**Background**

Households with hard floors, rugs and pets want the daily sweeping and wiping done while they are out. We need a round, lidar-guided robot that vacuums and mops in one pass and returns to our existing charging dock.

**Goals**

- Draw 50 W in full cleaning, from a 14.4 V pack.
- Run 3 hours on a hard floor at the lowest suction.
- Give at least 3,500 Pa of suction.
- Hold at least 250 ml of dust and 200 ml of water, and wipe a strip at least 250 mm wide.
- Travel at 0.25 m/s or more, and cross 15 mm door thresholds with the mop off.
- Notice a frontal contact at 5 N or less, notice glancing contacts on the flanks, and notice when its top jams under furniture.
- Never drive down a stair.
- Let the user empty, rinse and clear hair without tools, and change the battery with a screwdriver.
- Keep a glossy top that stays free of scratches under years of dusting.

**Constraints**

- The hard body is at most 380 mm across and 110 mm high. Soft bristles may reach further. Mass is at most 3.5 kg.
- The dock has two sprung contacts, 84 mm apart, centred 42 mm behind the robot's nose. They press upward and follow surfaces 10 to 16 mm above the floor. They supply 24 V at 0.6 A.
- Water must stay away from the electrics, also when the user refills.
- Household appliance safety to IEC 60335-2-2; laser class 1 to IEC 60825-1.
- Volume is 100,000 a year. Factory cost is at most 90 euros without the dock.

**Design reasoning**

**Fitting everything under a sofa**

The brief leaves 110 mm of height, and the lidar must look over everything else. I put the floor of the chassis at 10 mm, the top of the lid at 75 mm and the turret at 99 mm. The beam leaves at 84 mm, just above the lid.

The drive wheels stand almost on the centre line, so the robot turns within its own circle, and a caster carries the nose. The main question is where the sweeping roller goes. Ahead of the wheels it takes the battery's place, about 160 mm from a bin at the rear, and the dirt has to cross the axle line. Behind the wheels, at x = 39, its axis is about 44 mm from the bin. I choose that. The wheel wells, its drive and its bearing then leave it only 146 mm of length, so two side brushes bring dirt in from the edges. They sweep a radius of 72 mm and reach 47 mm past the rim.

The battery follows from the 3 hours. On a hard floor I budget 6 W for the fan, 6 for the roller, 6 for wheels and brushes and 5 for the rest: 23 W, or 69 Wh. Four 18650 cells hold about 37 Wh, which is 1.6 hours. Eight hold 14.4 V × 5.2 Ah = 75 Wh. They lie across the body behind the caster, where they balance the bin.

**Wheels that drop and climb**

A wheel on vertical slides needs long guides that stay open to grit. A trailing arm needs one 3 mm pin in two bronze bushes, and it can be the gear case as well. The arm lies outboard of the tyre, with its pivot 60 mm ahead of the axle, and swings 24 degrees for 25 mm of drop. A 9 N spring pulls 38.5 mm above the pivot, which gives 9 × 38.5 / 60 = 5.8 N at the wheel. Rated traction, 27 mm below the pivot, adds 4.9 × 27 / 60 = 2.2 N. I estimate 9.5 N of weight on each wheel, so the arm rests on its upper stop in normal driving and the body keeps its height.

The hardest case is the threshold. If the two wheels carry all 29 N, each bears 14.7 N. On a 15 mm edge, a 34.5 mm wheel has a lever of √(34.5² − 19.5²) = 28.5 mm, so it needs 0.42 N·m. The brushed motor gives 0.55 N·m at its peak through three spur stages of 56:1. Rated torque is 0.17 N·m, or 4.9 N of traction a wheel, at 83 rpm and 0.30 m/s.

At the peak the last mesh carries 550 / 14.7 = 37 N. That puts about 47 MPa on the 12-tooth nylon pinion, and moist PA6 yields at about 45. The motor driver limits the current, but its limit must come down toward the 0.42 N·m needed, which gives 36 MPa, or the pinion needs a stronger grade. Acetal and nylon gears alternate, because unlike plastics wear each other less.

The cost aim decides the motors. Brushless wheel motors would each need a three-phase driver, so wheels, brushes and roller all get brushed motors with moulded gears. The axles run in bronze bushes. Ball bearings go only to the fast or precise shafts: the roller's two ends and the lidar head.

**Dirt, hair and air**

Three soft TPE blades and three bristle strips slide into T-slots in an extruded core. Their tips reach a radius of 19.6 to 20 mm with the axis 19 mm up, so the floor bends them by 0.6 to 1 mm. The drive is 5.9:1 and gives 0.055 N·m at 1,200 rpm, or 2.7 N at the tips. Each side brush has 0.03 N·m at 170 rpm, which is 0.4 N at the bristle ends. Whether either is enough on a rug needs a test.

Hair decides how these pieces come off. A spring latch frees the guard, then the roller slides 6 mm out of its square socket and drops out. The side brushes pull off a split peg. The caster's axle snaps out of its seats.

The throat leads straight into the bin. The air passes a mesh, a sponge and a pleated filter, then a bought 30 W fan. Its exhaust goes over the roller's tunnel to vents in the right flank, with foam at the first bend.

**Water without a wet joint**

Dust chamber and tank share one drawer at the rear. A water pump in the body would need a wet coupling that opens at every refill. Instead, a small air pump blows into the tank through a duckbill valve, and the pressure pushes water out through two more onto the cloth. No water crosses the joint.

**Feeling the room**

The bumper's lip rides on the top shell and a two-armed leaf spring pushes it forward. Each arm is 0.6 × 6 mm and 44.5 mm long, so the pair gives 1.4 N/mm. With 0.8 mm of preload the light barrier trips after 1 mm, at 1.8 × 1.4 = 2.5 N. The turret's cap stands on a sprung rocker over a microswitch.

Four cliff sensors look down round the front half, and two behind the drive wheels. The foremost are 31 mm ahead of the trailing caster's contact, so stopping from 0.3 m/s takes at least 0.3² / (2 × 0.031) = 1.45 m/s². That is 4.4 N for 3 kg, within the wheels' rated traction.

**Making and assembling it**

At 100,000 a year, injection moulding suits nearly every structural piece. The moulded walls are mostly 1.6 to 2.4 mm thick and carry draft. Large pieces are ABS. Where a plain pin is pressed in, the case is nylon, which takes the strain. The lid is 2 mm toughened glass. It weighs 360 g, an eighth of the robot, but a moulded gloss lid would scratch.

The chassis is the base. Charging pads and cliff sensors go onto it first, then caster, roller unit, wheel modules, brush drives, fan, ducts and main board. The wheel modules enter from below. The bin slides in, and the top shell closes the body with ten screws from below. Its four leads hang in loops, so it lifts 70 mm before they must be unplugged. Each wheel lead has a slack loop near its arm. Bumper, battery, roller, guard, brushes and mop come last. The battery sits behind a door with two screws.

**Check against the brief**

The new fan and the other changes asked for below are not yet in the model that follows. They and the buyer's answers hold up its release.

- Size: met. 340 mm across with the mop on, 99 mm high, and about 101 mm when the cap tilts.
- Mass: met by estimate, at 3.0 kg.
- Power and pack: the pack's 14.4 V is met. I allow 4.2 A for full cleaning, which would be 60 W, so the 50 W is missed on paper; the draw is to be tested. All but the fan takes 30 W, so a fan must be found that makes the 3,500 Pa at the mouth on at most 20 W; it may cost more.
- Three hours: to be tested. A new pack gives 75 / 23 = 3.3 h on paper at the lowest suction, which leaves little for ageing. At 50 W the pack lasts less than 1.5 h, and I accept that.
- Suction: to be tested at the mouth, with the new fan. The present one is rated at 4,000 Pa.
- Dust: met. The chamber is about 75 cm² × 5.6 cm, less some 110 ml for filter and well, which leaves about 300 ml.
- Water: estimated at 245 ml, to be measured.
- Wiped width: met, about 290 mm.
- Speed: met, 0.30 m/s.
- Threshold: missed for a square 15 mm edge. It stands above the axle of the caster's roller, which is 9.5 mm in radius, and meets the fork where its dome is too steep to ride up. Bevelled thresholds are to be tested; the drive wheels have the torque, but the floor, at 10 mm, drags over a 15 mm strip while only the arm springs press the wheels down, so their grip must be worked out first. A square edge needs a longer, flatter nose on the fork, for which the caster's well has no room between bumper and battery, and a tyre grip of 28.5 / 19.5 = 1.46, more than rubber surely gives: are bevelled thresholds enough for the buyer?
- Frontal contact: met by calculation, 2.5 N before friction.
- Flank contact: to be tested, and a weak spot. Swinging alone moves the flag 155 × tan 0.5° = 1.35 mm. A trip at 1.5 mm would miss that by 0.15 mm, so the beam stands at 1 mm. The other side's flag already stands on its front stop, so a full swing must also push the bumper back and moves the struck side's flag 2 × 1.35 = 2.7 mm, if friction lets it.
- Jammed top: about 2.5 N by estimate, to be tested. The cap only tips back, so a load straight down on its front half goes unnoticed; that needs a switch of its own.
- Stairs: to be tested. With only the wheel-drop switches to guard it in reverse, the robot could back over a stair and fall on someone, so two more cliff sensors watch the floor behind the drive wheels. They stand outboard of speaker and pump and look down 48 mm behind the wheels' contact. Stopping from 0.3 m/s there takes at least 0.3² / (2 × 0.048) = 0.94 m/s², or 2.8 N for 3 kg, within the wheels' rated traction. The mop's ears begin about 10 mm behind the spots they watch, so the test must also show that the wet cloth isn't taken for floor.
- Care without tools: met for bin, filter, roller, brushes and mop. The caster's axle seats are stiff, perhaps 50 N an end, and need a test; if fingers can't free the axle, their 2.9 mm throat must be opened. The battery needs only a screwdriver.
- Scratch resistance: to be tested on the glass. Missed round it: the turret's cap is bare gloss PC, the rims of shell and bumper bare gloss ABS, and all three need a hard coat.
- Dock: met for place. The pads are 84 mm apart, 42.5 mm behind the nose and about 13 mm up. Missed for power: charging at 0.83 A to 16.7 V takes 13.9 W of the dock's 14.4 W, which doesn't cover the charger's loss, so the charging current must be lowered.
- Water and electrics: no water crosses the joint between bin and body, and the tank is filled outside the robot. Leakage is to be tested.
- Both standards: to be tested.
- Cost: not costed; the sum against 90 euros is due before release. Brushed motors, moulded gears, bronze bushes and brush drives that fit either side serve it.

The roller's housing is fixed, so it does not follow a deep rug, and the mop must come off for carpet. May a mopping run leave out the rugs? That is for the buyer to say. There is no separate stop button; a key or a dropped wheel stops the drives.

design.py (build123d, millimetres) builds the pieces and their assembly, and ends with product, the parts list, where each made piece names the folder of its shop programs. Its other words: bodies: what moves as one, the first standing still; joins: how the copies of a body hold; joints: a tree, each at 0 in the pose drawn; stops: copies that meet at the end of a range; couples: gears, screws, belts and cables; followers: pushed along until they touch; rolls: how it runs on the floor; springs: their two ends; cables: drawn only; order: each copy with the way it comes from, and how far; show: about six seconds of the product at work; along: threaded on before the wire is fixed; bends: pressed aside as the other moves; limbs: a latch, tab or flap that bends as part of its piece; yearly: how many are made in a year; spec: the ratings, loads, sizes and flows of such a product; drives: what moves each axis. Part 1 of 5:

FILE: design.py
"""Round lidar vacuum and mop robot. It drives toward -x; its left side is -y."""
from functools import cache
from math import acos, atan2, cos, degrees, hypot, pi, radians, sin, sqrt, tan

from build123d import *


LEFT, RIGHT = SIDES = (-1, 1)
CUT, KEEP = Mode.SUBTRACT, Mode.INTERSECT
STANDING = (Align.CENTER, Align.CENTER, Align.MIN)
DRAFT, LEAST_DRAFT, GAP = 0.6, 0.52, 0.25
SHUT_DRAFT = 3.2  # of edges along which the halves of a mould shut on each other
WALL, CASE_WALL, THIN_WALL = 2.4, 1.8, 1.6
CORNER_R, THIN_CORNER_R, ROOT_R = 1, 0.8, 0.5  # in the inside corners between walls, between thin walls, and at the roots of ribs
PILOT = {1.7: 1.35, 2.2: 1.75, 2.9: 2.3}  # cored holes for the thread-forming screws
CLEAR = {1.7: 1.9, 2: 2.2, 2.2: 2.5, 2.5: 2.7, 2.9: 3.2, 3: 3.2}
BOSS = {2.2: 5, 2.9: 6}
DOWEL_D, DOWEL_H, DOWEL_HOLE = 1.6, 2, 1.75  # moulded pegs that clock the sensors


def polar(r, angle, about=(0, 0)):
    return about[0] + r * cos(radians(angle)), about[1] + r * sin(radians(angle))


def on_rim(r, angle):
    """A place at an angle from straight ahead, positive toward +y."""
    return polar(r, 180 - angle)


def both(*spots):
    return [(x, side * y) for x, y in spots for side in SIDES]


# Body
BODY_R, FLOOR_Z, FLAT_R, CONE_SLOPE = 168, 10, 122, 0.25
SEAM_Z, DECK_Z, TOP_Z = 27, 70.8, 73
INSIDE_Z = FLOOR_Z + WALL
RIM_R, LEDGE_Z, FRONT_R = 151, 22, 160  # the chassis steps back behind the bumper
STEP_X, STEP_Y, STEP_SLANT = -1, 147, 0.52  # where that step ends
TOWERS, WIDE_TOWERS, TOWER_Z = both((-114, 77.5), (-81, 118), (-12, 91), (20, 157)), both((94, 118)), 56
TOWER_BORE = 8
LID_R, LID_X, LID_T = 157, 3, 2
FLANK_EDGE = [(12, SEAM_Z), (23.5, 49), (13, 69), (13, TOP_Z + 1)]
VENT_Z, VENT_PITCH, VENT_STEP, VENT_END, VENT_SIZE = 61, 7.3, 3.1, 137, 3.4
VENT_STARTS = (100.6, 102.1, 103.7, 102.1, 100.6)
KEY_X, KEY_L, KEY_W, KEY_PITCH, KEY_BOARD_Z, KEY_SCREW = -104, 46, 22, 24, 66, 31
KEY_REST, KEY_TOP = 2.7, TOP_Z + LID_T + 0.2  # the plungers rest 0.2 over the PTS810 tact switches, 2.5 high
SPEAKER, SPEAKER_D, SPEAKER_Z, SPEAKER_WAY = (65, 116), 28, 19.5, 49.5
CLIFFS, CLIFF_R, CLIFF_L, CLIFF_W, CLIFF_Z, CLIFF_TOP = (-75, -14.5, 14.5, 75, -110, 110), 155, 24, 8.6, 18.5, 26
CLIFF_EAR = 8  # from a sensor inward to its screw
PAD_X, PAD_Y, PAD_L, PAD_W, PAD_T, PAD_TAB = -127.5, 42, 27, 17, 0.4, 4

# Bumper
BUMPER_R, BUMPER_Z, BUMPER_IN, LIP_R, BUMPER_TRAVEL = 169, 21.6, 165.8, 158.5, 4
BUMPER_END = [(-2, BUMPER_Z), (13.5, 48), (-2, TOP_Z)]
BAND_Z, BAND_R, BAND_ANGLE = 29.5, 170, 85
WINDOW_Z, WINDOW_T = (36, 63.5), 1.8
GATE_RELIEF, GATE_ARC = 0.6, 4  # at the nose, the seam over the window leaves room for its gate's scar
WINDOW_END = [(-9, WINDOW_Z[0]), (-2.5, 46.5), (-13, WINDOW_Z[1])]
STRIP_Z, STRIP_IN = 19, 155.5
STRIP_SCREWS = [on_rim(166.2, a) for a in (-86, -61, -30, 0, 30, 61, 86)]
FLAG_X, FLAG_Y, FLAG_L, FLAG_T, FORK_Z, FORK_SCREW = -19, 155, 7, 2, 27, (-6, 145)
GUIDE_X, GUIDE_D, BUMPER_YAW = -156.8, 2.4, 0.5  # a side hit swings the bumper about a pin at its nose, and drives that side's flag back
FLAG_PLAY = (FLAG_X + FLAG_L - GUIDE_X) * tan(radians(BUMPER_YAW))
FORK_TRIP, FORK_GAP, FORK_DOWEL = 1, 6, 5  # a flag breaks its beam after 1 of the 4 mm, at 2.5 N
LEAF_X, LEAF_T, LEAF_W, LEAF_R, LEAF_Z, LEAF_SCREW, LEAF_END = -153, 0.6, 6, 2.4, 45, (-147.5, 18), 66.5
LEAF_FOOT = (3.5, LEAF_SCREW[1] + 4)  # behind its screws, and to each side
WALL_SENSOR, WALL_SENSOR_Z, WALL_DOWEL = (-22, 146), 40, (6, -1.5)

# Battery, door and main board
PACK_X, PACK_SIDE, PACK_L = -81.7, 38, 135  # a 4S2P pack of 18650 cells with its board and sleeve
PACK_PLAY, PACK_PAD, PACK_PAD_T = 1.1, 1.4, 2  # round it at the bay's mouth; the gap under it, and the foam that is squeezed into that
DOOR_X, DOOR_Y, DOOR_NOSE, DOOR_T, DOOR_SCREWS, DOOR_TONGUE_Y = (-103.3, -56), 68.7, -112.5, 2, both((-107, 26.7)), 36
BAY_ROOF = FLOOR_Z + DOOR_T + PACK_PAD + PACK_SIDE
BOARD_X, BOARD_Y, BOARD_Z, BOARD_T = (-146, -58), 60, 58, 1.6
BOARD_SCREWS = [(-140, 0), *both((-96, 40), (-66, 40))]
PACK_PLUG, PLUG_SCREW, PLUG_POCKET = (-59.6, 20), (-59.6, 11), (4.5, 26)  # beside the pack, over the door
PLUG_SEAT, PLUG_END = BAY_ROOF + WALL, 29
PLUG_Z = BOARD_Z + BOARD_T + 2.4  # the sockets lie round the board's edge, mouths outward
SIDE_PLUGS = {"wheel": -76, "rim": -91, "brush": -101, "battery": -112, "bay": -112, "pad": -123, "cliff": -131.5}  # x
REAR_PLUGS = {"pump": -50, "fan": -25, "lidar": -8, "lidar motor": 4, "keys": 16, "roller": 29, "speaker": 50}  # y
DOCK_PLUG, KEY_PLUG = 16, 13  # y
SOCKET_PEGS = [(SIDE_PLUGS["battery"], BOARD_Y - 5.15), *[(BOARD_X[1] - 5.15, REAR_PLUGS["fan"] + s * 2.35) for s in SIDES]]  # of the Micro-Fit 3.0 sockets

# Caster
CASTER_X, WELL_R, WELL_Z, FORK_R, FORK_TOP, STEM_D, STEM_TOP = -126, 21.5, 31.1, 19.5, 30, 4, 44
TRAIL, CASTER_R, CASTER_W = 7.5, 9.5, 20
CASTER_PIN, CASTER_PIN_L, CASTER_THROAT, HOOD_R, CHEEK_Y = 3, 28, 2.9, 13.5, 17  # the seats' lips are stiff, so their throat is barely under the axle
CLIP_D, CLIP_GROOVE = 3.2, (STEM_TOP - FORK_TOP + 0.2, STEM_TOP - FORK_TOP + 0.9)  # for a DIN 6799 clip

# Gearing: (module, pinion teeth, wheel teeth) for each stage
PINION_W, SHIFT, PIN_D = 4, 0.35, 2
SHAFT_D, ROLLER_SHAFT_D, SHAFT_FLAT, BOND = 2, 2.3, 0.25, 0.02  # motor shafts; the gap for retaining compound
PIN_FIT, PIN_SEAT = PIN_D - 0.06, PIN_D + 0.05  # each gear's pin is pressed 3 mm or more into its case, and dowels the cover
PIN_PLAY = 0.2  # each way, in the slot that seats the first of an arm's two pins
KNURL_FIT = PIN_D - 0.02  # the arms are ABS, which bears only 1% of strain: their pins hold by a knurl
ARM_PINS, BRUSH_PIN, ROLLER_PIN = (0.6, 2.2), -1.8, 0.6  # where the pins' feet stand
WHEEL_STAGES = ((0.5, 11, 48), (0.6, 12, 44), (0.7, 12, 42))
BRUSH_STAGES = ((0.5, 11, 66), (0.4, 12, 60))
ROLLER_STAGES = ((0.5, 11, 60), (0.7, 26, 28))


def reach(stages):
    """From the first axis of these stages to the last."""
    return sum(m * (a + b) / 2 for m, a, b in stages)


def reduction(stages):
    return stages[0][2] / stages[0][1] * reduction(stages[1:]) if stages else 1


# Wheel modules; the arm's own sizes are measured from the axle
WHEEL_X, TYRE_R, WHEEL_Y, TYRE_W, HUB_R, TREAD_BLOCKS = 5, 34.5, 102, 18, 29, 20
OPENING = [(-35, 100.5), (42, 100.5), (42, 123.5), (22.5, 123.5), (22.5, 138.3), (-35, 138.3)]
ARM_Y, ARM_W, ARM_DEPTH, ARM_LINE, ARM_END_R, ARM_MOTOR_R = 120.7, 16, 13.8, 167, 17.2, 15
PIVOT, PIVOT_D, PIVOT_R, NOSE_W, LUG_T, ARM_SWING = (-60, -7.5), 3, 4.5, 10.3, 3.5, 24  # 25 mm of drop
PIVOT_BUSH, PIVOT_L, PIVOT_PLAY = (5, 4), 32, 0.2  # the pivot spans the tyre, in a bronze bush at each end
HORN, STOP_EAR, LOW_EAR = (-59, 31), (-1.5, 19.8), (-23.5, -13.7)
ARM_AXES = [polar(reach(WHEEL_STAGES[k:]), ARM_LINE) for k in range(4)]  # motor, two clusters, axle
SLEEVE_R, SLEEVE_L, AXLE_D, AXLE_FLATS = 14, 15, 8, 6.6
BUSH_Z, BUSH_L = -2.7, 12
ANCHOR, SPRING_D, SPRING_WIRE = (34, ARM_Y + ARM_W / 2), 6.5, 0.7
SPRING_Z, SPRING_FROM = TYRE_R + HORN[1], WHEEL_X + HORN[0] + BOSS[2.2] / 2
SPRING_L, ANCHOR_Z = ANCHOR[0] - 3.5 - SPRING_FROM, SPRING_Z + 0.5
COVER_SCREWS = [(-63, 79, 14.2), (-23.5, 95, 14.2), (-68.5, 126, 20)]  # x, y and the height of the seat
COVER_Y, COVER_GATE_X = 73.5, -54  # a wheel cover's inner edge, and the gate on it
COVER_LUGS = [((-65.5, -60.5), (69.4, 75)), ((-19, -16.5), (92.5, 97.5)), ((-75.5, -73), (123.5, 128.5))]  # where their lugs stand
# Each wheel runs in a closed well: walls rise from the chassis and the wheel's cover, and a skirt comes down from the deck
WELL_X, WELL_Y, WELL_T, WELL_GAP, MOTOR_WAY = (-63.5, 44.6), (98.2, 140.6), 2, 0.3, (-57.8, -23.8)
WELL_FRONT_Z, WELL_OUTER_Z, WELL_INNER_Z, WELL_STEP = 27, 30.2, 58, -18
DROP_SWITCH, DROP_TRAVEL = (-37.5, 93.4, 20.5), 2  # the motor presses it 1.4 mm in when the wheel hangs free
SWITCH_L, SWITCH_T, SWITCH_H, SWITCH_HOLES = 12.8, 5.8, 6.5, [(s * 3.25, 1.5) for s in SIDES]

# Side brushes; the drive's own sizes are measured from the brush's axis
BRUSH, BRUSH_R, BRUSH_HUB_R, BRUSH_HUB_Z, BRUSH_ARM = (-98, 106), 72, 10, (10.5, 17.2), 24
BRUSH_HOLE_Z, BRUSH_HOLE_D = 14.2, 3.4  # in the hub's side
BRUSH_PEG, BRUSH_SLIT, BRUSH_BARB, BRUSH_WINDOW = (4.6, 3.4, 5), 2.2, 0.4, (1.9, 1.4)  # the hub is pushed onto a split peg
BRUSH_TURN = {LEFT: -2, RIGHT: 11}
DISH_R, DISH_Z, BRUSH_BOSS_R = 69, 19.5, 15
BRUSH_PANEL = [(-73.8, 71.5), (-73.8, 150), (-120, 150), (-120, 92), (-109.5, 81), (-109.5, 71.5)]  # the seam round each dish
DRIVE_Z, DRIVE_LINE, DRIVE_DEPTH, DRIVE_END_R, DRIVE_BIG_R = 24.5, -73.3, 11, 14.3, 19
DRIVE_CLUSTER = reach(BRUSH_STAGES[1:])
DRIVE_MOTOR = DRIVE_CLUSTER - reach(BRUSH_STAGES[:1])
DRIVE_FEET, FOOT_H, DRIVE_EARS, BRUSH_SHAFT, BRUSH_SPIGOT = both((30, 17)), 6.5, both((4, 17.5)), 6, 11.8
BRUSH_BUSH, BRUSH_BUSH_Z = (9, 10), BRUSH_HUB_Z[1] + 1.1 - DRIVE_Z  # reaches up to the middle of the gear's teeth

# Roller, guard and their drive
ROLLER_X, ROLLER_Z, CORE_R, ROLLER_Y, ROLLER_L, CHEVRON, ROLLER_TURN = 39, 19, 10, -1, 146, 3.5, 120
ROLLER_R = ROLLER_Z + 1  # as they pass it, blades and tufts are bent 0.6 to 1 mm by the floor
PEG, PEG_L, ROLLER_SLIDE = 6, 6.7, 6  # the roller goes up into its tunnel, and slides 6 mm into its drive
TUNNEL_R, TUNNEL_Y, HOLDER, HOLDER_Y = ROLLER_R + 0.7, (-82.3, 79.5), 13, (-88, -81)
GUARD_X, GUARD_Y, GUARD_Z, MOUTH_Y, BARS = (16, 78), (-97, 81.5), 5, (-78, 77), (-33.5, 21.5)
LATCH_X, LATCH_Y, LATCH_T, GUARD_TABS = 8.3, (-24, 9.5), 1.3, 37.5
GUARD_PARTING = FLOOR_Z + 1.4
LATCH_W, LATCH_TOP, LATCH_STROKE = 14, 23.5, 2  # a hairpin spring: 0.7% of strain to let go, 1.3% on its stop
LIP_X, LIP_Y, LIP_SEAT, LIP_SCREWS = (56, 69.5), 75, 7.5, [(64.5, y) for y in (-70, -33.5, 21.5, 69)]
MOUTH_X, GUARD_SEAM = (ROLLER_X - 17.6, LIP_X[0] + 0.3), ((19.5, 72), (-81, 79.2))
THROAT_Y, THROAT_Z, FACE_X = 55, (24, 39.3), 80.5
THROAT_WALL = THROAT_Y + 2.2
HOUSING_SCREWS, HOUSING_SEAT = [(1.6, -87), (8, 30), (70, -104), (68, 89)], 20
GEARBOX_Y, GEARBOX_DEPTH, GEARBOX_LINE, GEARBOX_R = TUNNEL_Y[1] + 2, 12.8, 120, (15, 17.5, 12.5)
GEARBOX_AXES = [polar(reach(ROLLER_STAGES[k:]), GEARBOX_LINE) for k in range(3)]  # motor, cluster, roller
GEARBOX_SCREWS, GEARBOX_EAR, SOCKET_D, SOCKET_L = [(11.5, 22.5), (-25.3, 4.2)], (-30.5, 44), 12, 6.5
SOCKET_BEARING, SOCKET_BOSS = (18, 4), 21  # a sealed 6701 bearing, 12 x 18 x 4, carries the socket and keeps dirt from the gears
BULGE, BULGE_R = (40, 20), 15.9

# Air and water
FAN, FAN_R, FAN_Z, FAN_EYE = (-21, -50), (33, 37), (24, 46), 24
FAN_SCREWS, FAN_SEAT = [(-47, -19), (-12, -10), (9, -79)], 22
DUCT_R, DUCT_Z, DUCT_MOUTH, MOUTH_Z, DUCT_SCREWS = 14.5, (48, 68.6), (-60, 2), 59.5, [(33, -21.5), (-3, -70)]
GASKET_T, FOAM_T = 2, 3  # the gap, and the foam that is squeezed into it
THROAT_FOAM, THROAT_SEAT = 4, FACE_X - 0.4  # squeezed 1.1 to 1.35 by the bin's drafted face, and 0.25 less as the bin rests on its catch
FAN_OUTLET, FAN_OUTLET_AT = (14, 11), (7.5, -8, 34.5)
# The exhaust duct leads over the roller's tunnel into a closed room behind the right wheel, and so to the vents in that flank
EXHAUST_X, EXHAUST_Y = (-3.5, 16.3, 37, 54.2, 77.8), (FAN_OUTLET_AT[1] + GASKET_T, 14, 42.6, 70, 102)
EXHAUST_FLOORS, EXHAUST_TOP, EXHAUST_LID, EXHAUST_SCREWS = (26.4, 41.9, 36.5), 52.4, 1.5, [(-8.5, 25), (56, 9)]
SILENCER, PLENUM_X = (15, 22, 10), 28
PUMP_Y, PUMP_Z, PUMP_SCREWS, PUMP_SEAT = -86, 57, [(48, -114), (55, -108)], 47

# Bin, tank and mop
BIN_X, BIN_Y, BIN_SHOULDER, RAIL_Z, BIN_RIM, BIN_TOP = FACE_X + GASKET_T, 95, 2.5, 30, 67.8, 70.4
FLARE_X, FLARE_SLOPE = 120, 1.25
DUST_X, DUST_Y, DUST_CORNER = 139, 71, 25
FILTER, FILTER_Z, FILTER_X, PLEATS = (36, 112, 10), 51, 108, 36
SPONGE_T, MESH_T, SCREEN_T, SCREEN_WINDOWS = 3, 0.2, 1.2, 4  # the washable mesh and sponge ahead of it
SCREEN_Z, SCREEN_TOP = FILTER_Z - SPONGE_T - MESH_T, FILTER_Z + 1.8
FILTER_WELL, WELL_FRONT = [size + 2 * GASKET_T for size in FILTER[:2]], BIN_X + THIN_WALL + GASKET_T
SHAFT_X, SHAFT_Y, CATCH_L, CATCH_Z, CATCH_TRAVEL, CATCH_SEAT = 150, 15, 8.4, 52, 3, 44
CATCH_SHELF, SHELF_Y = 2.2, 11.5
CATCH_X, CATCH_SPRING_D, CATCH_WIRE = SHAFT_X + GAP + CATCH_L / 2, 4.6, 0.45
HEEL_X, HEEL_Y, HEEL_Z, CARRIER_Y, CARRIER_T = 134, 50, 14.5, 55, 2.4
CARRIER_SEAM, CARRIER_GRIPS, GRIP_ANGLE = ((140, 180), (-39, 39)), (159.5, 162.5), 13
BIN_ROLLER_X, CARRIER_SCREWS, NOZZLES, FILL = 148, both((148.5, 31)), both((90, 84)), (112, 84)
MOP_X, MOP_EAR_X, MOP_EAR_Y, MOP_R, CLOTH_T, MOP_TAB_X = 81, 63, (104, 146), 170, 3, (142, 154)
MOP_KNOBS = both((70, 140), (80, 140))
TAPES, TAPE_SIZE = [(94, 0), *both((94, 46), (77, 124.5)), (146, 0)], (20, 36, 0.6)  # hook and loop tape, each half
# Two pairs of magnets hold up the mop plate's front. Hall switches read the left one of the bin, and a third on the plate's ear
MAGNET, MAGNETS, EAR_MAGNET, BIN_MAGNET_Z, MOP_MAGNET_Z = (8, 3), both((101, 88.6)), (80, -107), 15.2, 8.2
HALL, HALL_Z, HALL_DOWEL = (90, -103.5), 22, (6, 0)
MOP_HALL, BIN_HALL = (3, 1.6, 1.1), (4, 1.5, 3)  # a SOT-23 that lies flat, and a TO-92S that stands

# Lidar; its own sizes are measured from the turret's axis
TURRET_X, TURRET_R, TURRET_TOP, TURRET_RIM, COLLAR_Z = -12, 36, 99, 89.5, 79
PILLAR_R, PILLAR_ANGLES, PILLAR_D, PILLAR_W = 32.2, (60, 120, 240, 300), 5, 6.5
PILLARS = [polar(PILLAR_R, a) for a in PILLAR_ANGLES]
# The cap stands on a rocker under the deck. A knock tips it back against a spring, onto a microswitch
ROCKER_R, ROCKER_Z, ROCK_Z, TRUNNION_D, TURRET_TILT, FINGER_ANGLE = (29.8, 35), (66.8, 69), 67.4, 6.6, 3, 48
SPRING_FINGER, SWITCH_FINGER = FINGERS = both(polar(33.2, FINGER_ANGLE))
FINGER_Z, TURRET_SPRING_D, TURRET_WIRE, LIDAR_RIM = 65.5, 4, 0.4, 62.5
LIDAR_Z, LIDAR_R, LIDAR_SCREWS = 56, 33.3, [polar(40, a) for a in (45, 135, 225, 315)]
BEARING_Z, HEAD_Z, HEAD_R, HEAD_TOP, BEAM_Z = 58.8, 66.3, 27, 91, 84
BELT_Z, BELT_D, PULLEY_R, PULLEY_X, LIDAR_MOTOR_Z = 68.5, 1.5, 7.2, 41, 62.5
FORK_SLOT, FORK_LEG = 2.4, 1.8  # the light fork that straddles the encoder teeth
TEETH_R, HEAD_POSTS, RANGER_SCREWS = 21.4, [polar(21.2, a) for a in (57, 123, 237, 303)], both((6, 12))


def underside(r):
    return FLOOR_Z + max(0, r - FLAT_R) * CONE_SLOPE


# Features that many pieces share. Each works on the part that is being built.

def prism(outline, z0, z1, mode=Mode.ADD, draft=DRAFT):
    """The outline at z0, narrowing by the draft toward z1."""
    height, solids = abs(z1 - z0), []
    for face in outline.faces():
        face = face if face.normal_at().Z > 0 else -face
        solid = Solid.extrude_taper(face, (0, 0, height), draft) if draft else Solid.extrude(face, (0, 0, height))
        solids.append(Pos(0, 0, z0) * (solid if z1 > z0 else solid.mirror(Plane.XY)))
    add(solids, mode=mode)


def rectangle(xs, ys, r=0):
    with BuildSketch() as s:
        with Locations((sum(xs) / 2, sum(ys) / 2)):
            size = abs(xs[1] - xs[0]), abs(ys[1] - ys[0])
            RectangleRounded(*size, r) if r else Rectangle(*size)
    return s.sketch


def polygon(points, r=0):
    area = sum(a[0] * b[1] - a[1] * b[0] for a, b in zip(points, [*points[1:], points[0]]))
    with BuildSketch() as s:
        Polygon(*(points if area > 0 else points[::-1]), align=None)
        if r:
            fillet(s.vertices(), r)
    return s.sketch


def hull(*circles):
    """A belt line round circles (x, y, r), given anticlockwise."""
    pairs = list(zip(circles, [*circles[1:], circles[0]]))
    leave = [degrees(atan2(b[1] - a[1], b[0] - a[0]) - acos((a[2] - b[2]) / hypot(b[0] - a[0], b[1] - a[1]))) for a, b in pairs]
    with BuildSketch() as s:
        with BuildLine():
            for k, (a, b) in enumerate(pairs):
                CenterArc(a[:2], a[2], leave[k - 1], (leave[k] - leave[k - 1]) % 360)
                Line(polar(a[2], leave[k], a), polar(b[2], leave[k], b))
        make_face()
    return s.sketch


def block(xs, ys, z0, z1, mode=Mode.ADD, r=0, draft=DRAFT):
    prism(rectangle(xs, ys, r), z0, z1, mode, draft if abs(z1 - z0) > 3 else 0)


def bar(xs, ys, zs, r=0):
    block(xs, ys, *zs, r=r, draft=0)


def slot(xs, ys, zs, r=0):
    block(xs, ys, *zs, CUT, r, 0)


def boss(spots, d, root, tip, mode=Mode.ADD, draft=DRAFT):
    """Round posts, d across at the tip."""
    height = abs(tip - root)
    wide = d / 2 + height * tan(radians(draft)) * (height > 3)
    with Locations(*[(*spot[:2], min(root, tip)) for spot in spots]):
        if wide == d / 2:
            Cylinder(d / 2, height, align=STANDING, mode=mode)
        else:
            Cone(*((wide, d / 2) if tip > root else (d / 2, wide)), height, align=STANDING, mode=mode)


def rod(spots, d, z0, z1):
    boss(spots, d, z0, z1, draft=0)


def bore(spots, d, z0, z1):
    boss(spots, d, z0, z1, CUT, 0)


def cored(spots, d, mouth, end):
    """Drafted holes, d across at their inner end."""
    boss(spots, d, mouth, end, CUT)


def pilot(spots, size, mouth, end, mode=CUT):
    """Drafted holes for thread-forming screws, of the nominal size 3 mm in."""
    boss(spots, PILOT[size] - 2 * (abs(end - mouth) - 3) * tan(radians(DRAFT)), mouth, end, mode)


def lead_in(spots, d, mouth, way, size=0.3):
    """Chamfers the mouths of holes that run from there up (way 1) or down (-1)."""
    with Locations(*[(*spot, mouth) for spot in spots]):
        Cone(d / 2 + size, d / 2 - 0.1, size + 0.1, rotation=(90 - 90 * way, 0, 0), align=STANDING, mode=CUT)


def turned(profile, mode=Mode.ADD, start=0, arc=360):
    """A profile of (r, z) revolved about z."""
    revolve(Rot(0, 0, start) * Plane.XZ.location * polygon(profile), Axis.Z, arc, mode=mode)


def along_y(outline, y0, y1, mode=Mode.ADD):
    """An outline in (x, z), extruded from y0 to y1."""
    extrude(Plane.XZ.offset(-y0).location * outline, y1 - y0, dir=(0, 1, 0), mode=mode)


def along_x(outline, x0, x1, mode=Mode.ADD):
    """An outline in (y, z), extruded from x0 to x1."""
    extrude(Plane.YZ.offset(x0).location * outline, x1 - x0, dir=(1, 0, 0), mode=mode)


def disc(r, *spots):
    with BuildSketch() as s:
        with Locations(*(spots or [(0, 0)])):
            Circle(r)
    return s.sketch


def grown(outline, by):
    with BuildSketch() as s:
        add(outline)
        offset(amount=by)
    return s.sketch


def centred(length, width, r=0):
    return rectangle((-length / 2, length / 2), (-width / 2, width / 2), r)


def hexagon(flats, turn=0):
    return polygon([polar(flats / sqrt(3), turn + 60 * k) for k in range(6)])


def flipped(outline, side):
    return outline if side == RIGHT else outline.mirror(Plane.XZ)


def mirrored(part):
    with BuildPart() as p:
        add(part)
        mirror(about=Plane.XZ, mode=Mode.REPLACE)
    return p.part


def inside_corners(part, where):
    """The edges at which two faces meet in a hollow, of those whose middles lie where asked."""
    seen, corners = {}, []
    for face in part.faces():
        for edge in face.edges():
            other = seen.setdefault(edge, face)
            if other is not face and where(*(round(v, 2) for v in edge @ 0.5)):
                if face.normal_at(edge @ 0.5).cross(other.normal_at(edge @ 0.5)).dot(edge % 0.5) < -0.5:
                    corners.append(edge)
    return corners


def blend(builder, r, where=lambda x, y, z: True):
    fillet(inside_corners(builder.part, where), r)


def backlash(module):
    return 0.16 * module


def teeth(stage, wheel):
    """The involute outline of a stage's pinion or wheel, with a tooth on +x. Small pinions are shifted out, their wheels in."""
    module, count = stage[0], stage[2 if wheel else 1]
    shift = 0 if stage[1] >= 17 else -SHIFT if wheel else SHIFT
    pitch, pressure = module * count / 2, radians(20)
    base, root, tip = pitch * cos(pressure), pitch + module * (shift - 1.25), pitch + module * (shift + 1)
    thick = module * (pi / 2 + 2 * shift * tan(pressure)) - backlash(module) / 2
    half = lambda r: degrees(thick / (2 * pitch) + tan(pressure) - pressure - tan(acos(min(base / r, 1))) + acos(min(base / r, 1)))
    radii, edges = (root, (max(root, base) + tip) / 2, tip), []
    for k in range(count):
        rise, fall = ([polar(r, 360 * k / count + way * half(r)) for r in radii] for way in (-1, 1))
        edges += [Edge.make_three_point_arc(*rise), Edge.make_line(rise[2], fall[2]), Edge.make_three_point_arc(*fall[::-1]),
                  Edge.make_line(fall[0], polar(root, 360 * (k + 1) / count - half(root)))]
    return Face(Wire(edges))


def phases(stages, lines, turn=0):
    """The angle of each axis, motor first, at which the teeth mesh. lines: from each wheel toward its pinion."""
    angles = [turn]
    for (_, pinion, wheel), line in zip(stages[::-1], lines[::-1]):
        angles.insert(0, line + 180 + 180 / pinion - (angles[0] - line) * wheel / pinion)
    return angles


# Outer skin

@cache
def bumper_step(inset):
    """What the chassis leaves free for the bumper."""
    end = lambda y: (STEP_X + (abs(y) - STEP_Y) * STEP_SLANT + 1.15 * inset, y)
    with BuildPart() as p:
        turned([(RIM_R - 0.4 - inset, 0), (RIM_R - inset, LEDGE_Z + inset), (FRONT_R - 0.1 - inset, LEDGE_Z + inset),
                (FRONT_R + 0.8 - inset, 90), (190, 90), (190, 0)])
        prism(polygon([(-200, -200), end(-200), end(-140), end(140), end(200), (-200, 200)]), 0, 90, KEEP, 0)
        boss(both(BRUSH), 2 * (BRUSH_BOSS_R - inset) - 0.5, LEDGE_Z + inset, 0, CUT)
    return p.part


@cache
def tub(inset=0):
    """The chassis as a solid, inset from its skin."""
    edge = BODY_R - 0.2 - inset
    with BuildPart() as p:
        turned([(0, FLOOR_Z + inset), (FLAT_R, FLOOR_Z + inset), (edge, underside(edge) + inset), (edge + 2, 80), (0, 80)])
        add(bumper_step(inset), mode=CUT)
        with Locations(*[(*spot, DISH_Z - DISH_R) for spot in both(BRUSH)]):
            Sphere(DISH_R + inset, rotation=(90, 0, 0), mode=CUT)
    return p.part


@cache
def floor_layer(depth=WALL):
    with BuildPart() as p:
        add(tub())
        block((-200, 200), (-200, 200), 0, SEAM_Z, KEEP, draft=0)
        add(tub(depth), mode=CUT)
    return p.part


def bay_plan(half=BIN_Y, gap=0):
    """The rear bay, which flares toward the rim."""
    flare = lambda y: (FLARE_X + (abs(y) - BIN_Y) / FLARE_SLOPE - 1.3 * gap, y)
    return polygon([(BIN_X - gap, -half - gap), flare(-half - gap), flare(-140), (200, -140), (200, 140),
                    flare(140), flare(half + gap), (BIN_X - gap, half + gap)])


def door_plan(gap=0):
    nose = [(DOOR_X[0], DOOR_Y), (DOOR_X[0], 48), (DOOR_NOSE, 24)]
    with BuildSketch() as s:
        add(polygon([(DOOR_X[1], -DOOR_Y), (DOOR_X[1], DOOR_Y), *nose, *[(x, -y) for x, y in nose[::-1]]], 4))
        add(disc(WELL_R + 1.7, (CASTER_X, 0)), mode=CUT)
        if gap:
            offset(amount=gap)
    return s.sketch


def cover_plan(gap=0):
    """The right wheel module's cover."""
    front, rear, inner = -68 - gap, -19 + gap, COVER_Y - gap
    (x, y), outer = OPENING[0], OPENING[-1][1]
    with BuildSketch() as s:
        add(polygon([(front, inner), (rear, inner), (rear, y + gap), (x + gap, y + gap), (x + gap, outer + gap),
                     (front - 5, outer + gap), (front - 5, 122 - gap), (front, 117 - gap)]))
        fillet([v for v in s.vertices() if v.Y < 80], 5 + gap)
        Circle(RIM_R - 2.8 + gap, mode=KEEP)
    return s.sketch


def guard_plan(gap=0):
    with BuildSketch() as s:
        add(rectangle((GUARD_X[0] + gap, GUARD_X[1] - gap), (GUARD_Y[0] + gap, GUARD_Y[1] - gap), 3))
        add(rectangle((LATCH_X + gap, GUARD_X[0] + 4), (LATCH_Y[0] + gap, LATCH_Y[1] - gap), 2))
    return s.sketch


def drive_place(side):
    return Pos(BRUSH[0], side * BRUSH[1], DRIVE_Z) * Rot(0, 0, side * DRIVE_LINE)


def cliff_place(angle):
    return Pos(*on_rim(CLIFF_R, angle)) * Rot(0, 0, -angle)


def pad_place(side):
    """On the cone of the underside, the pad's face at z = 0 and its length along x."""
    r = hypot(PAD_X, PAD_Y)
    plane = Plane((PAD_X, side * PAD_Y, underside(r)), z_dir=(-CONE_SLOPE * PAD_X / r, -CONE_SLOPE * side * PAD_Y / r, 1))
    return Plane(plane.origin, x_dir=plane.z_dir.cross(Vector(1, 0, 0)), z_dir=plane.z_dir).location


def outline_groove(outline, width=0.5):
    return grown(outline, width / 2).faces()[0] - grown(outline, -width / 2).faces()[0]


DRIVE_SCREWS = [tuple((drive_place(side) * Pos(*foot)).position)[:2] for side in SIDES for foot in DRIVE_FEET]
DRIVE_NOTCHES = both(polar(FRONT_R, degrees(atan2(*BRUSH[::-1]))))
CLIFF_SCREWS = [on_rim(CLIFF_R - CLIFF_EAR, angle) for angle in CLIFFS]
CASTER, DOOR_Z = [(CASTER_X, 0)], FLOOR_Z + DOOR_T


def pack_plan(by, r):
    return rectangle((PACK_X - PACK_SIDE / 2 - by, PACK_X + PACK_SIDE / 2 + by), (-PACK_L / 2 - by, PACK_L / 2 + by), r)


def connector_plan(by=0):
    x, y = PACK_PLUG
    return rectangle((x - 2.6 - by, x + 2.6 + by), (y - 5 - by, y + 5 + by), 0.5)


def cliff_plan(angle, by, r):
    return cliff_place(angle) * rectangle((-CLIFF_W / 2 - by, CLIFF_W / 2 + by), (-CLIFF_L / 2 - by, CLIFF_L / 2 + by), r)


def dowel_seat(screw_at, dowel_at, top):
    """A rib from a sensor's post, with the peg that clocks the sensor."""
    spot = (screw_at[0] + dowel_at[0], screw_at[1] + dowel_at[1])
    prism(hull((*screw_at, 1.3), (*spot, 1.3)), FLOOR_Z, top)
    boss([spot], DOWEL_D - 0.3, top, top + DOWEL_H + 0.5)
    rod([spot], DOWEL_D, top, top + DOWEL_H)


def chassis_walls():
    """The walls, ribs and posts that stand on the floor"""
    (front, inner), (rear, _), (_, step), (arm_end, _), (_, outer), _ = OPENING
    with BuildPart() as p:
        block((WELL_STEP, rear + 2.3), (inner - 2.4, inner - 0.1), FLOOR_Z, WELL_INNER_Z, draft=LEAST_DRAFT)
        block((rear + 0.2, WELL_X[1]), (inner - 2, outer + 2), FLOOR_Z, WELL_INNER_Z, draft=LEAST_DRAFT)
        block((arm_end + 0.5, rear + 2), (ANCHOR[1] - 1.1, ANCHOR[1] + 1.1), FLOOR_Z, 56, draft=LEAST_DRAFT)
        block((arm_end + 0.3, arm_end + 2.5), (step + 0.2, outer + 0.5), FLOOR_Z, 44, draft=LEAST_DRAFT)
        block((front + 1, rear + 2.3), (outer + 0.2, outer + 2.4), FLOOR_Z, WELL_OUTER_Z)
        block((BIN_X - 2, FLARE_X - 1), (BIN_Y + 0.5, BIN_Y + 2.8), FLOOR_Z, RAIL_Z)
        for x, y in ((PLENUM_X, outer + 1), (84, 130), (108, 112)):
            block((x - 0.8, x + 0.8), (y, BODY_R), FLOOR_Z, SEAM_Z - 1)
        block((PLENUM_X - 1, PLENUM_X + 1), (outer + 1, BODY_R - 5), FLOOR_Z, WELL_OUTER_Z)
        for y in (8, 48):
            block((PACK_X + PACK_SIDE / 2 + 2, 6), (y - 0.8, y + 0.8), FLOOR_Z, 14.6)
        boss([ANCHOR], BOSS[2.2], FLOOR_Z, ANCHOR_Z, draft=LEAST_DRAFT)
        blend(p, ROOT_R, lambda x, y, z: arm_end + 1 < x < WELL_X[1] and inner - 1 < y < outer and SEAM_Z - 1 < z < 40)
        boss([LEAF_SCREW], BOSS[2.2], FLOOR_Z, LEAF_Z, draft=LEAST_DRAFT)
        boss([FORK_SCREW], BOSS[2.2], FLOOR_Z, FORK_Z)
        dowel_seat(FORK_SCREW, (0, FORK_DOWEL), FORK_Z)
        boss([BRUSH], BRUSH_SPIGOT + 3.6, FLOOR_Z, DRIVE_Z)
        prism(hull((*TOWERS[1], 2.5), (*DRIVE_SCREWS[2], 2.5)), FLOOR_Z, DRIVE_Z)
        mirror(about=Plane.XZ)
        with BuildPart():
            block((BIN_X - 3.4, BIN_X - 0.6), (-BIN_Y - 2.7, BIN_Y + 2.7), FLOOR_Z, BIN_TOP, draft=LEAST_DRAFT)
            for ys, z in (((-THROAT_Y - 5, THROAT_Y + 5), THROAT_Z[0] - 4.3), ((DUCT_MOUTH[0] - 2.5, 0), MOUTH_Z - 2),
                          ((PUMP_Y - 4, PUMP_Y + 4), PUMP_Z - 4)):
                block((BIN_X - 6, BIN_X + 2), ys, BIN_TOP, z, CUT)
        boss(TOWERS, TOWER_BORE + 2.6, FLOOR_Z, TOWER_Z)
        boss(WIDE_TOWERS, TOWER_BORE + 3.4, FLOOR_Z, TOWER_Z, draft=4)
        boss(CASTER, 2 * WELL_R + 4, FLOOR_Z, WELL_Z + WALL)
        boss(CASTER, 8, WELL_Z, STEM_TOP)
        prism(pack_plan(PACK_PLAY + 2.2, 4), FLOOR_Z, BAY_ROOF + WALL)
        block((PACK_X, DOOR_X[1] + 2.1), (PLUG_POCKET[0] - 2.3, PLUG_POCKET[1] + 2.3), FLOOR_Z, PLUG_SEAT, r=3)
        prism(door_plan(1.5), FLOOR_Z, DOOR_Z + 2, draft=0)
        boss(DOOR_SCREWS, 11.2, FLOOR_Z, DOOR_Z + 4.5)
        for x, y in DOOR_SCREWS:  # these lean on the pack's bay
            prism(hull((x, y, BOSS[2.9] / 2 + 0.15), (x + 4, y, BOSS[2.9] / 2 + 0.15)), FLOOR_Z, 25)
        boss(BOARD_SCREWS[:1], BOSS[2.2], WELL_Z + 1, BOARD_Z)
        boss(BOARD_SCREWS[1:], BOSS[2.2], BAY_ROOF + 1, BOARD_Z)
        boss(DRIVE_SCREWS, 8, FLOOR_Z, DRIVE_Z)
        boss(HOUSING_SCREWS, BOSS[2.9], FLOOR_Z, HOUSING_SEAT)
        boss(FAN_SCREWS, BOSS[2.9], FLOOR_Z, FAN_SEAT)
        boss(PUMP_SCREWS, BOSS[2.9], FLOOR_Z, PUMP_SEAT)
        block((rear + 1, PUMP_SCREWS[0][0]), (PUMP_SCREWS[0][1] - 2.6, PUMP_SCREWS[0][1] + 2.6), FLOOR_Z, 44)
        boss([WALL_SENSOR], BOSS[2.2], FLOOR_Z, WALL_SENSOR_Z)
        dowel_seat(WALL_SENSOR, WALL_DOWEL, WALL_SENSOR_Z)
        boss([HALL], BOSS[2.2], FLOOR_Z, HALL_Z)
        dowel_seat(HALL, HALL_DOWEL, HALL_Z)
        boss(EXHAUST_SCREWS[:1], BOSS[2.2], FLOOR_Z, EXHAUST_TOP - THIN_WALL, draft=LEAST_DRAFT)
        for end, top in ((EXHAUST_X[3] - 0.2, WELL_INNER_Z), (BIN_X - 2, EXHAUST_FLOORS[2] - 0.2)):  # round the exhaust duct's mouth
            block((rear + 1, end), (inner - 3.4, inner - 1.1), FLOOR_Z, top, draft=LEAST_DRAFT)
        for angle in CLIFFS:
            prism(cliff_place(angle) * rectangle((CLIFF_W / 2 + 0.5, CLIFF_EAR + 2.2), (-2.2, 2.2)), FLOOR_Z, CLIFF_TOP)
        with BuildPart():
            boss([SPEAKER], SPEAKER_D + 3.5, FLOOR_Z, SPEAKER_Z + 3)
            cored([SPEAKER], SPEAKER_D - 3, SPEAKER_Z, FLOOR_Z)
            bore([SPEAKER], SPEAKER_D + 0.2, SPEAKER_Z, SPEAKER_Z + 4)
        add(tub(WALL / 2), mode=KEEP)
    return p.part


def bulge(inset, end):
    """The trough under the roller's gear."""
    with BuildPart() as p:
        along_y(disc(BULGE_R - inset, BULGE), GUARD_Y[1] - inset, end)
        block((0, 80), (0, end), INSIDE_Z + inset, 0, KEEP)
    return p.part

def make_chassis():
    inner = OPENING[0][1]
    with BuildPart() as p:
        add(floor_layer())
        blend(p, CORNER_R)
        add(chassis_walls())
        # Blends at the feet of the towers, the rear wall, the wheels' wells and the bin's rails
        blend(p, ROOT_R, lambda x, y, z: z < LEDGE_Z and any(hypot(x - a, y - b) < TOWER_BORE + 1 for a, b in TOWERS[4:] + WIDE_TOWERS))
        blend(p, ROOT_R, lambda x, y, z: (y, z) == (0, INSIDE_Z) and BIN_X - 4 < x < BIN_X - 2)
        for s in SIDES:
            blend(p, ROOT_R, lambda x, y, z: z < LEDGE_Z - 4 and -10 < x < 20 and any(abs(s * y - wall) < 0.3 for wall in WELL_Y))
        blend(p, ROOT_R, lambda x, y, z: z < LEDGE_Z - 4 and (abs(x - WELL_X[1]) < 0.3 and abs(y) > 120 or x > BIN_X + 10 and BIN_Y + 2 < abs(y) < BIN_Y + 3))
        with BuildPart():  # the cliff sensors' sleeves, the bulge under the roller's gear, the wheel covers' lugs
            for angle in CLIFFS:
                prism(cliff_plan(angle, 1.4, 2), CLIFF_TOP, CLIFF_Z)
            add(bulge(0, inner - 0.1))
            for s in SIDES:
                for (x, y, z), (xs, ys) in zip(COVER_SCREWS, COVER_LUGS):
                    bar(xs, [s * v for v in ys], (z - 3, z + 1))
                    bar((min(xs[0], x - 2.5), max(xs[1], x + 2.5)), (s * min(ys[0], y - 2.5), s * max(ys[1], y + 2.5)), (z, z + 3))
                    boss([(x, s * y)], BOSS[2.2] - 0.4, z + 3, z + 6.5)
        with BuildPart(mode=CUT):  # openings
            prism(bay_plan(gap=0.4), 0, SEAM_Z + 1, draft=0)
            prism(guard_plan(), 0, INSIDE_Z + 1, draft=0)
            add(bulge(THIN_WALL, inner - 2.6))
            prism(door_plan(GAP), 0, DOOR_Z, draft=0)
            prism(pack_plan(PACK_PLAY, 2), DOOR_Z, BAY_ROOF)
            block((PACK_X, DOOR_X[1] - 0.2), PLUG_POCKET, DOOR_Z, BAY_ROOF, r=1)
            boss(DOOR_SCREWS, 8.3, DOOR_Z - 1, DOOR_Z + 2.6)
            boss(CASTER, 2 * WELL_R - 0.5, FLOOR_Z - 1, WELL_Z)
            rod(DRIVE_NOTCHES, 20, DRIVE_Z, SEAM_Z + 1)
            for angle in CLIFFS:
                prism(cliff_plan(angle, 0.1, 1), CLIFF_Z - 4, CLIFF_TOP - 4, draft=LEAST_DRAFT)
                prism(cliff_plan(angle, 0, 1), CLIFF_TOP - 4, CLIFF_TOP, draft=0)
                prism(cliff_plan(angle, 1.5, 0), CLIFF_TOP, SEAM_Z + 1, draft=0)
            for s in SIDES:
                prism(flipped(polygon(OPENING), s), 0, LEDGE_Z, draft=0)
                prism(flipped(cover_plan(GAP), s), 0, COVER_SCREWS[0][2], draft=0)
                bar((PLENUM_X - 2, PLENUM_X + 2), (s * 146.5, s * 149.5), (27.8, WELL_OUTER_Z + 1))  # for the rear cliff sensor's lead
                prism(flipped(cover_plan(GAP) & polygon([(-80, 86), (-50, 86), (-50, inner), (0, inner), (0, 150), (-80, 150)]), s),
                      0, COVER_SCREWS[2][2], draft=0)
                bar((COVER_GATE_X - 3, COVER_GATE_X + 3), (s * (COVER_Y - GAP - GATE_RELIEF), s * COVER_Y), (FLOOR_Z + 0.6, INSIDE_Z + 1))  # for the gate's scar
                bar((FLAG_X, FLAG_X + FLAG_L + BUMPER_TRAVEL), [s * FLAG_Y + way * (FLAG_T / 2 + FLAG_PLAY) for way in SIDES], (0, 30))
                tongue = s * (DOOR_TONGUE_Y - 6.5), s * (DOOR_TONGUE_Y + 6.5)
                prism(rectangle((DOOR_X[1] - 3.7, DOOR_X[1] + 2), tongue), INSIDE_Z, PLUG_SEAT + 1, draft=-DRAFT)
                bar((DOOR_X[1] - 3.7, DOOR_X[1]), tongue, (0, INSIDE_Z))
                with Locations(pad_place(s)):
                    bar((-PAD_L / 2 - 3, PAD_L / 2 + 3), (-PAD_W / 2 - 3, PAD_W / 2 + 3), (-2, PAD_T), 3)
                for end in SIDES:
                    x, y, _ = (pad_place(s) * Pos(end * (PAD_L / 2 - PAD_T / 2), 0, WALL / 2)).position
                    bar((x - 2.8, x + 2.8), (y - 0.7, y + 0.7), (0, 22))
            prism(outline_groove(rectangle((-42, -28), (10, 64), 6)), FLOOR_Z - 1, FLOOR_Z + 0.3, draft=0)
            prism(hull(*[(GUIDE_X + back, 0, GUIDE_D / 2 + 0.15) for back in (0, BUMPER_TRAVEL)]), 0, 30, draft=0)
        blend(p, THIN_CORNER_R, lambda x, y, z: z in (round(BAY_ROOF, 2), WELL_Z) and x < PLUG_SCREW[0] - 1)  # under the roofs of the pack and the caster
        with BuildPart(mode=CUT):  # the seams round the brushes' dishes
            for s in SIDES:
                prism(outline_groove(flipped(polygon(BRUSH_PANEL, 4), s)), 0, LEDGE_Z - 2, draft=0)
            add(tub(0.3), mode=CUT)
            boss([(0, 0)], 2 * RIM_R - 4, 0, LEDGE_Z, KEEP, 0)
        with BuildPart():  # the rib round the exhaust duct's mouth stands on the trough's floor
            bar((OPENING[1][0] + 1, EXHAUST_X[3]), (inner - 3.4, inner - 2), (0, INSIDE_Z + THIN_WALL))
            along_y(disc(BULGE_R - THIN_WALL / 2, BULGE), GUARD_Y[1], inner, KEEP)
        block((PLUG_SCREW[0] - 2.5, DOOR_X[1]), (PLUG_SCREW[1] - 2.5, PLUG_SCREW[1] + 2.5), BAY_ROOF, BAY_ROOF - 3)
        with BuildPart(mode=CUT):  # screw wells and holes from below
            boss(TOWERS, TOWER_BORE - 0.9, FLOOR_Z - 1, TOWER_Z - 2)
            boss(WIDE_TOWERS, TOWER_BORE - 0.4, FLOOR_Z - 1, TOWER_Z - 2, draft=4)
            rod(TOWERS + WIDE_TOWERS, CLEAR[2.9], TOWER_Z - 3, TOWER_Z)
            boss(DRIVE_SCREWS, 4.8, FLOOR_Z - 1, DRIVE_Z - 2)
            rod(DRIVE_SCREWS, CLEAR[2.2], DRIVE_Z - 3, DRIVE_Z)
            boss(both(BRUSH), BRUSH_SPIGOT + 0.4, FLOOR_Z, DRIVE_Z)
            for mouth in (WELL_Z - 1, STEM_TOP):
                boss(CASTER, STEM_D + 0.1, mouth, (WELL_Z + STEM_TOP) / 2)
            prism(connector_plan(0.2), BAY_ROOF - 1, PLUG_SEAT, draft=0)
            rod(DOOR_SCREWS, PILOT[2.9], DOOR_Z, 23.5)
            boss(PUMP_SCREWS, 2.3, FLOOR_Z - 1, PUMP_SEAT - 12)
            rod([(17, 90)], 4.4, FLOOR_Z - 1, FLOOR_Z + 1)
            rod(both((-40, 142)), 3.6, FLOOR_Z, underside(hypot(40, 142)) + 0.8)
            rod([SPEAKER, *[polar(4.6, 72 * k, SPEAKER) for k in range(5)]], 1.8, FLOOR_Z - 1, SPEAKER_Z)
        with BuildPart(mode=CUT):  # pilot holes
            for x, y, z in COVER_SCREWS:
                rod(both((x, y)), PILOT[2.2], z, z + 7)
            rod([PLUG_SCREW], PILOT[2.2], BAY_ROOF - 3, PLUG_SEAT)
            for spots, size, top, depth in ((CLIFF_SCREWS, 1.7, CLIFF_TOP, 6), (BOARD_SCREWS, 2.2, BOARD_Z, 6), (both(LEAF_SCREW), 2.2, LEAF_Z, 16),
                                            (HOUSING_SCREWS[1:], 2.9, HOUSING_SEAT, 8.5), (HOUSING_SCREWS[:1], 2.9, HOUSING_SEAT, 12),
                                            (FAN_SCREWS[:2], 2.9, FAN_SEAT, 9.5), (FAN_SCREWS[2:], 2.9, FAN_SEAT, 14),
                                            (PUMP_SCREWS, 2.9, PUMP_SEAT, 10), (both(ANCHOR), 2.9, ANCHOR_Z, 22),
                                            (both(FORK_SCREW), 2.2, FORK_Z, 7), ([WALL_SENSOR], 2.2, WALL_SENSOR_Z, 16), ([HALL], 2.2, HALL_Z, 6),
                                            (EXHAUST_SCREWS[:1], 2.2, EXHAUST_TOP - THIN_WALL, 16)):
                pilot(spots, size, top, top - depth, Mode.ADD)
    return p.part


def make_battery_door():
    top = FLOOR_Z + DOOR_T
    with BuildPart() as p:
        prism(door_plan(), FLOOR_Z, top, draft=0)
        rod(DOOR_SCREWS, 7.8, top, top + 2.6)
        bore(DOOR_SCREWS, 5.9, FLOOR_Z, top + 0.8)
        bore(DOOR_SCREWS, CLEAR[2.9], top, top + 3)
        for s in SIDES:  # tongues that hook over the floor
            x = DOOR_X[1]
            along_y(polygon([(x - 1.6, top), (x, top), (x, INSIDE_Z + 0.1), (x + 1.4, INSIDE_Z + 0.1), (x + 1.4, INSIDE_Z + 1.5),
                             (x - 1.6, INSIDE_Z + 1.5)]), s * DOOR_TONGUE_Y - 6, s * DOOR_TONGUE_Y + 6)
        prism(outline_groove(rectangle((-96, -60), (-41, 41), 3)), FLOOR_Z, FLOOR_Z + 0.3, CUT, 0)
    return p.part


def make_battery_pad():
    return gasket(centred(PACK_SIDE - 8, 100, 2), PACK_PAD_T)


def flank_room():
    """Inside the flank walls of the top shell."""
    return [(0, SEAM_Z - 1), (BODY_R - 2, SEAM_Z - 1), (BODY_R - 2.5, DECK_Z), (0, DECK_Z)]


def vents(stock=0):
    """Rows of triangles, point down and point up by turns, drawn sideways out of both flanks."""
    holes = []
    for row, start in enumerate(VENT_STARTS):
        z = VENT_Z - row * VENT_PITCH
        for k in range(2 * int((VENT_END - start) / VENT_STEP) + 1):
            angle, (size, way) = start + k * VENT_STEP / 2, ((VENT_SIZE, -1), (0.75 * VENT_SIZE, 1))[k % 2]
            (x, y), half = on_rim(BODY_R, angle), size / 2 * sin(radians(angle))
            side = stock * hypot(half, size)
            base, tip, half = z - way * (size / 2 - stock), z + way * (size / 2 - side / half), half - (side + stock * half) / size
            corners = [(x - half, base), (x + half, base), (x, tip)]
            holes += [Solid.extrude(Face(Wire.make_polygon([(cx, s * (y - 5.2), cz) for cx, cz in corners])), (0, s * 8, 0)) for s in SIDES]
    return holes


def key_plan(by=0):
    with BuildSketch() as s:
        SlotOverall(KEY_L + 2 * by, KEY_W + 2 * by)
    return s.sketch


def about_turret(spots):
    return [(TURRET_X + x, y) for x, y in spots]


def pillar_plan(angle, by=0):
    """A pillar of the turret's cap, long along the rim."""
    return hull(*[(*polar((PILLAR_W - PILLAR_D) / 2, angle + way, polar(PILLAR_R, angle)), PILLAR_D / 2 + by) for way in (90, -90)])


def well_skirt():
    """The upper part of the right wheel's well, with a way for the motor"""
    (front, rear), (inner, outer), low = WELL_X, WELL_Y, WELL_FRONT_Z + WELL_GAP
    with BuildPart() as p:
        block(WELL_X, WELL_Y, DECK_Z + 0.5, low, draft=LEAST_DRAFT)
        block((front + WELL_T - 0.4, rear - WELL_T + 0.4), (inner + WELL_T - 0.4, outer - WELL_T + 0.4), low, DECK_Z + 0.5, CUT, 2 * CORNER_R, LEAST_DRAFT)
        block((front - 1, rear + 1), (outer - WELL_T - 1, outer + 1), low, WELL_OUTER_Z + WELL_GAP, CUT)
        block((WELL_STEP - WELL_GAP, rear + 2), (inner - 1, outer - WELL_T + 0.3), low, WELL_INNER_Z + WELL_GAP, CUT)
        block((rear - WELL_T - 0.8, rear + 2), (inner, outer + 2), low, WELL_INNER_Z + WELL_GAP, CUT)
        block(MOTOR_WAY, (inner - 1, inner + 4), low, WELL_INNER_Z + 1, CUT)
    return p.part


def make_top_shell(stock=0):
    """stock: what the tool leaves on the faces that its slides form."""
    shoulder, key_screws = TOP_Z - 2.2, [(KEY_X + s * KEY_SCREW, 0) for s in SIDES]
    with BuildPart() as p:
        with BuildSketch(Plane.XZ) as section:
            add(polygon([(0, SEAM_Z), (BODY_R + stock, SEAM_Z), (BODY_R + stock - 0.5, TOP_Z), (0, TOP_Z)]))
            fillet(section.vertices().sort_by_distance((BODY_R, TOP_Z))[0], 1.5)
        revolve(axis=Axis.Z)
        turned(flank_room(), CUT)
        along_y(polygon([(-200, SEAM_Z - 1), (FLANK_EDGE[0][0], SEAM_Z - 1), *FLANK_EDGE, (-200, TOP_Z + 1)]), -200, 200, CUT)
        prism(bay_plan(gap=0.4), 0, DECK_Z, CUT, 0)
        for s in SIDES:
            for row, start in enumerate(VENT_STARTS):
                z, first = VENT_Z + (0.5 - row) * VENT_PITCH, start - 1.8
                turned([(BODY_R - 0.7, z - 0.3), (BODY_R + 1, z - 0.6), (BODY_R + 1, z + 0.6), (BODY_R - 0.7, z + 0.3)], CUT,
                       180 - VENT_END - 1 if s == RIGHT else 180 + first, VENT_END + 1 - first)
        prism(disc(LID_R, (LID_X, 0)), DECK_Z, TOP_Z, draft=0)  # the front of the deck
        # Under the deck
        boss(TOWERS + WIDE_TOWERS, BOSS[2.9], DECK_Z + 0.5, TOWER_Z)
        boss(about_turret(LIDAR_SCREWS), BOSS[2.2], DECK_Z, LIDAR_Z + CASE_WALL)
        boss(key_screws, BOSS[2.2], DECK_Z, KEY_BOARD_Z + BOARD_T)
        for s in SIDES:
            x, y = WHEEL_X + STOP_EAR[0], BIN_Y + BIN_SHOULDER + 0.5
            block((x - 6, x + 6), (s * (ARM_Y + 1), s * (ARM_Y + 3.6)), DECK_Z, TYRE_R + STOP_EAR[1] + BOSS[2.2] / 2)
            block((BIN_X, FLARE_X + 0.5), (s * y, s * (y + 2)), DECK_Z, RAIL_Z + 0.5)
        add([well_skirt(), mirrored(well_skirt())])
        with BuildPart():  # these close the room between the exhaust duct and the vents; the speaker's lead passes a notch
            for start, low in ((WELL_X[1] - 1, WELL_INNER_Z), (EXHAUST_X[3], EXHAUST_TOP + EXHAUST_LID)):
                block((start, BIN_X + 1), (WELL_Y[0] - 0.6, WELL_Y[0] + 1.2), DECK_Z + 0.5, low + WELL_GAP)
            slot((SPEAKER_WAY - 2, SPEAKER_WAY + 2), (90, 110), (WELL_INNER_Z, WELL_INNER_Z + 3))
            block((PLENUM_X - 1, PLENUM_X + 1), (WELL_Y[1] - 1, BODY_R - 3.6), DECK_Z + 0.5, WELL_OUTER_Z + WELL_GAP, draft=LEAST_DRAFT)
        blend(p, ROOT_R, lambda x, y, z: hypot(x, y) < BODY_R - 2 and (z == DECK_Z or z > SEAM_Z and abs(x - PLENUM_X) < 2))  # small, against sink
        pilot(TOWERS + WIDE_TOWERS, 2.9, TOWER_Z, DECK_Z)
        pilot(about_turret(LIDAR_SCREWS), 2.2, LIDAR_Z + CASE_WALL, DECK_Z)
        bore(key_screws, PILOT[1.7], KEY_BOARD_Z, TOP_Z - 1)  # blind, under the glass
        # The shoulder that the bumper's lip rides on
        with BuildSketch(Plane.XZ.rotated((0, 0, 85))) as ring:
            hollows = (LID_R - 5.5, DECK_Z), (FRONT_R - 2, shoulder - 2)
            add(polygon([(LID_R - 7, DECK_Z + 1), (LID_R - 7, DECK_Z), hollows[0], (LID_R - 5.4, shoulder - 2), hollows[1], (FRONT_R - 1.8, 61),
                         (FRONT_R - 0.2, 61), (FRONT_R, shoulder), (LID_R - 3.5, shoulder), (LID_R - 3.5, DECK_Z + 1)]))
            fillet([ring.vertices().sort_by_distance(corner)[0] for corner in hollows], CORNER_R)
        revolve(axis=Axis.Z, revolution_arc=190)
        for start in (85, 270.5):
            turned([(FRONT_R - 1.8, 61), (FRONT_R - 1.5, SEAM_Z + 0.3), (FRONT_R - 0.5, SEAM_Z + 0.3), (FRONT_R - 0.2, 61)], start=start, arc=4.5)
        slot((CATCH_X - 3, CATCH_X + 2.1), (-8.5, 8.5), (DECK_Z, TOP_Z))
        prism(Pos(KEY_X, 0) * key_plan(0.2), DECK_Z, TOP_Z, CUT, 0)
        # The turret's foot
        with Locations((TURRET_X, 0)):
            add(turret_collar())
        cored([(TURRET_X, 0)], 2 * HEAD_R + 5, COLLAR_Z + 1, DECK_Z - 0.1)
        for angle in PILLAR_ANGLES:  # notches, in which the cap's pillars sway back
            notch = rectangle((HEAD_R - 4, PILLAR_R + PILLAR_D / 2 + 0.5), (-PILLAR_W / 2 - 0.8, PILLAR_W / 2 + 0.8), PILLAR_D / 2)
            prism(Pos(TURRET_X + 0.25, 0) * Rot(0, 0, angle) * notch, COLLAR_Z + 1, DECK_Z - 0.1, CUT)
        add(vents(stock), mode=CUT)
    return p.part


def turret_collar():
    with BuildPart() as p:
        turned([(HEAD_R, TOP_Z), (TURRET_R + 1.2, TOP_Z), (TURRET_R + 1, COLLAR_Z - 2), (TURRET_R - 0.3, COLLAR_Z),
                (TURRET_R - 1.3, COLLAR_Z), (TURRET_R - 1.5, TOP_Z + 0.8), (HEAD_R, TOP_Z + 0.8)])
    return p.part


def make_lid():
    """Toughened glass, on adhesive tape."""
    with BuildPart() as p:
        with BuildSketch():
            Circle(LID_R)
            add(disc(TURRET_R + 2.3, (TURRET_X - LID_X, 0)), mode=CUT)
            add(Pos(KEY_X - LID_X, 0) * key_plan(0.5), mode=CUT)
        extrude(amount=LID_T)
    return p.part


def make_keypad():
    """Stands on the key board; its two plungers lie over the tact switches."""
    flange, top = DECK_Z - KEY_BOARD_Z - BOARD_T, KEY_TOP - KEY_BOARD_Z - BOARD_T
    keys = [(s * KEY_PITCH / 2, 0) for s in SIDES]
    with BuildPart() as p:
        prism(key_plan(2), 0, flange)
        prism(key_plan(), flange, top)
        prism(key_plan(-1.5), 0, top - 1.8, CUT)
        boss(keys, 4, top - 1, KEY_REST)
        for key in keys:
            prism(outline_groove(disc(7, key), 0.6), top - 0.3, top, CUT, 0)
        slot((-0.4, 0.4), (-5, 5), (top - 0.3, top))
    return p.part


def make_turret_cap():
    with BuildPart() as p:
        boss([(0, 0)], 2 * TURRET_R - 0.2, TURRET_RIM, TURRET_TOP)
        fillet(p.edges().sort_by(Axis.Z)[-1], 1.5)
        cored([(0, 0)], 2 * TURRET_R - 4.2, TURRET_RIM, TURRET_TOP - 2)
        blend(p, THIN_CORNER_R)
        prism(outline_groove(disc(TURRET_R - 3)), TURRET_TOP - 0.3, TURRET_TOP, CUT, 0)
        for angle in PILLAR_ANGLES:
            prism(pillar_plan(angle, 0.25), TURRET_TOP - 1, ROCKER_Z[1], draft=LEAST_DRAFT)
        pilot(PILLARS, 2.2, ROCKER_Z[1], ROCKER_Z[1] + 18)
    return p.part
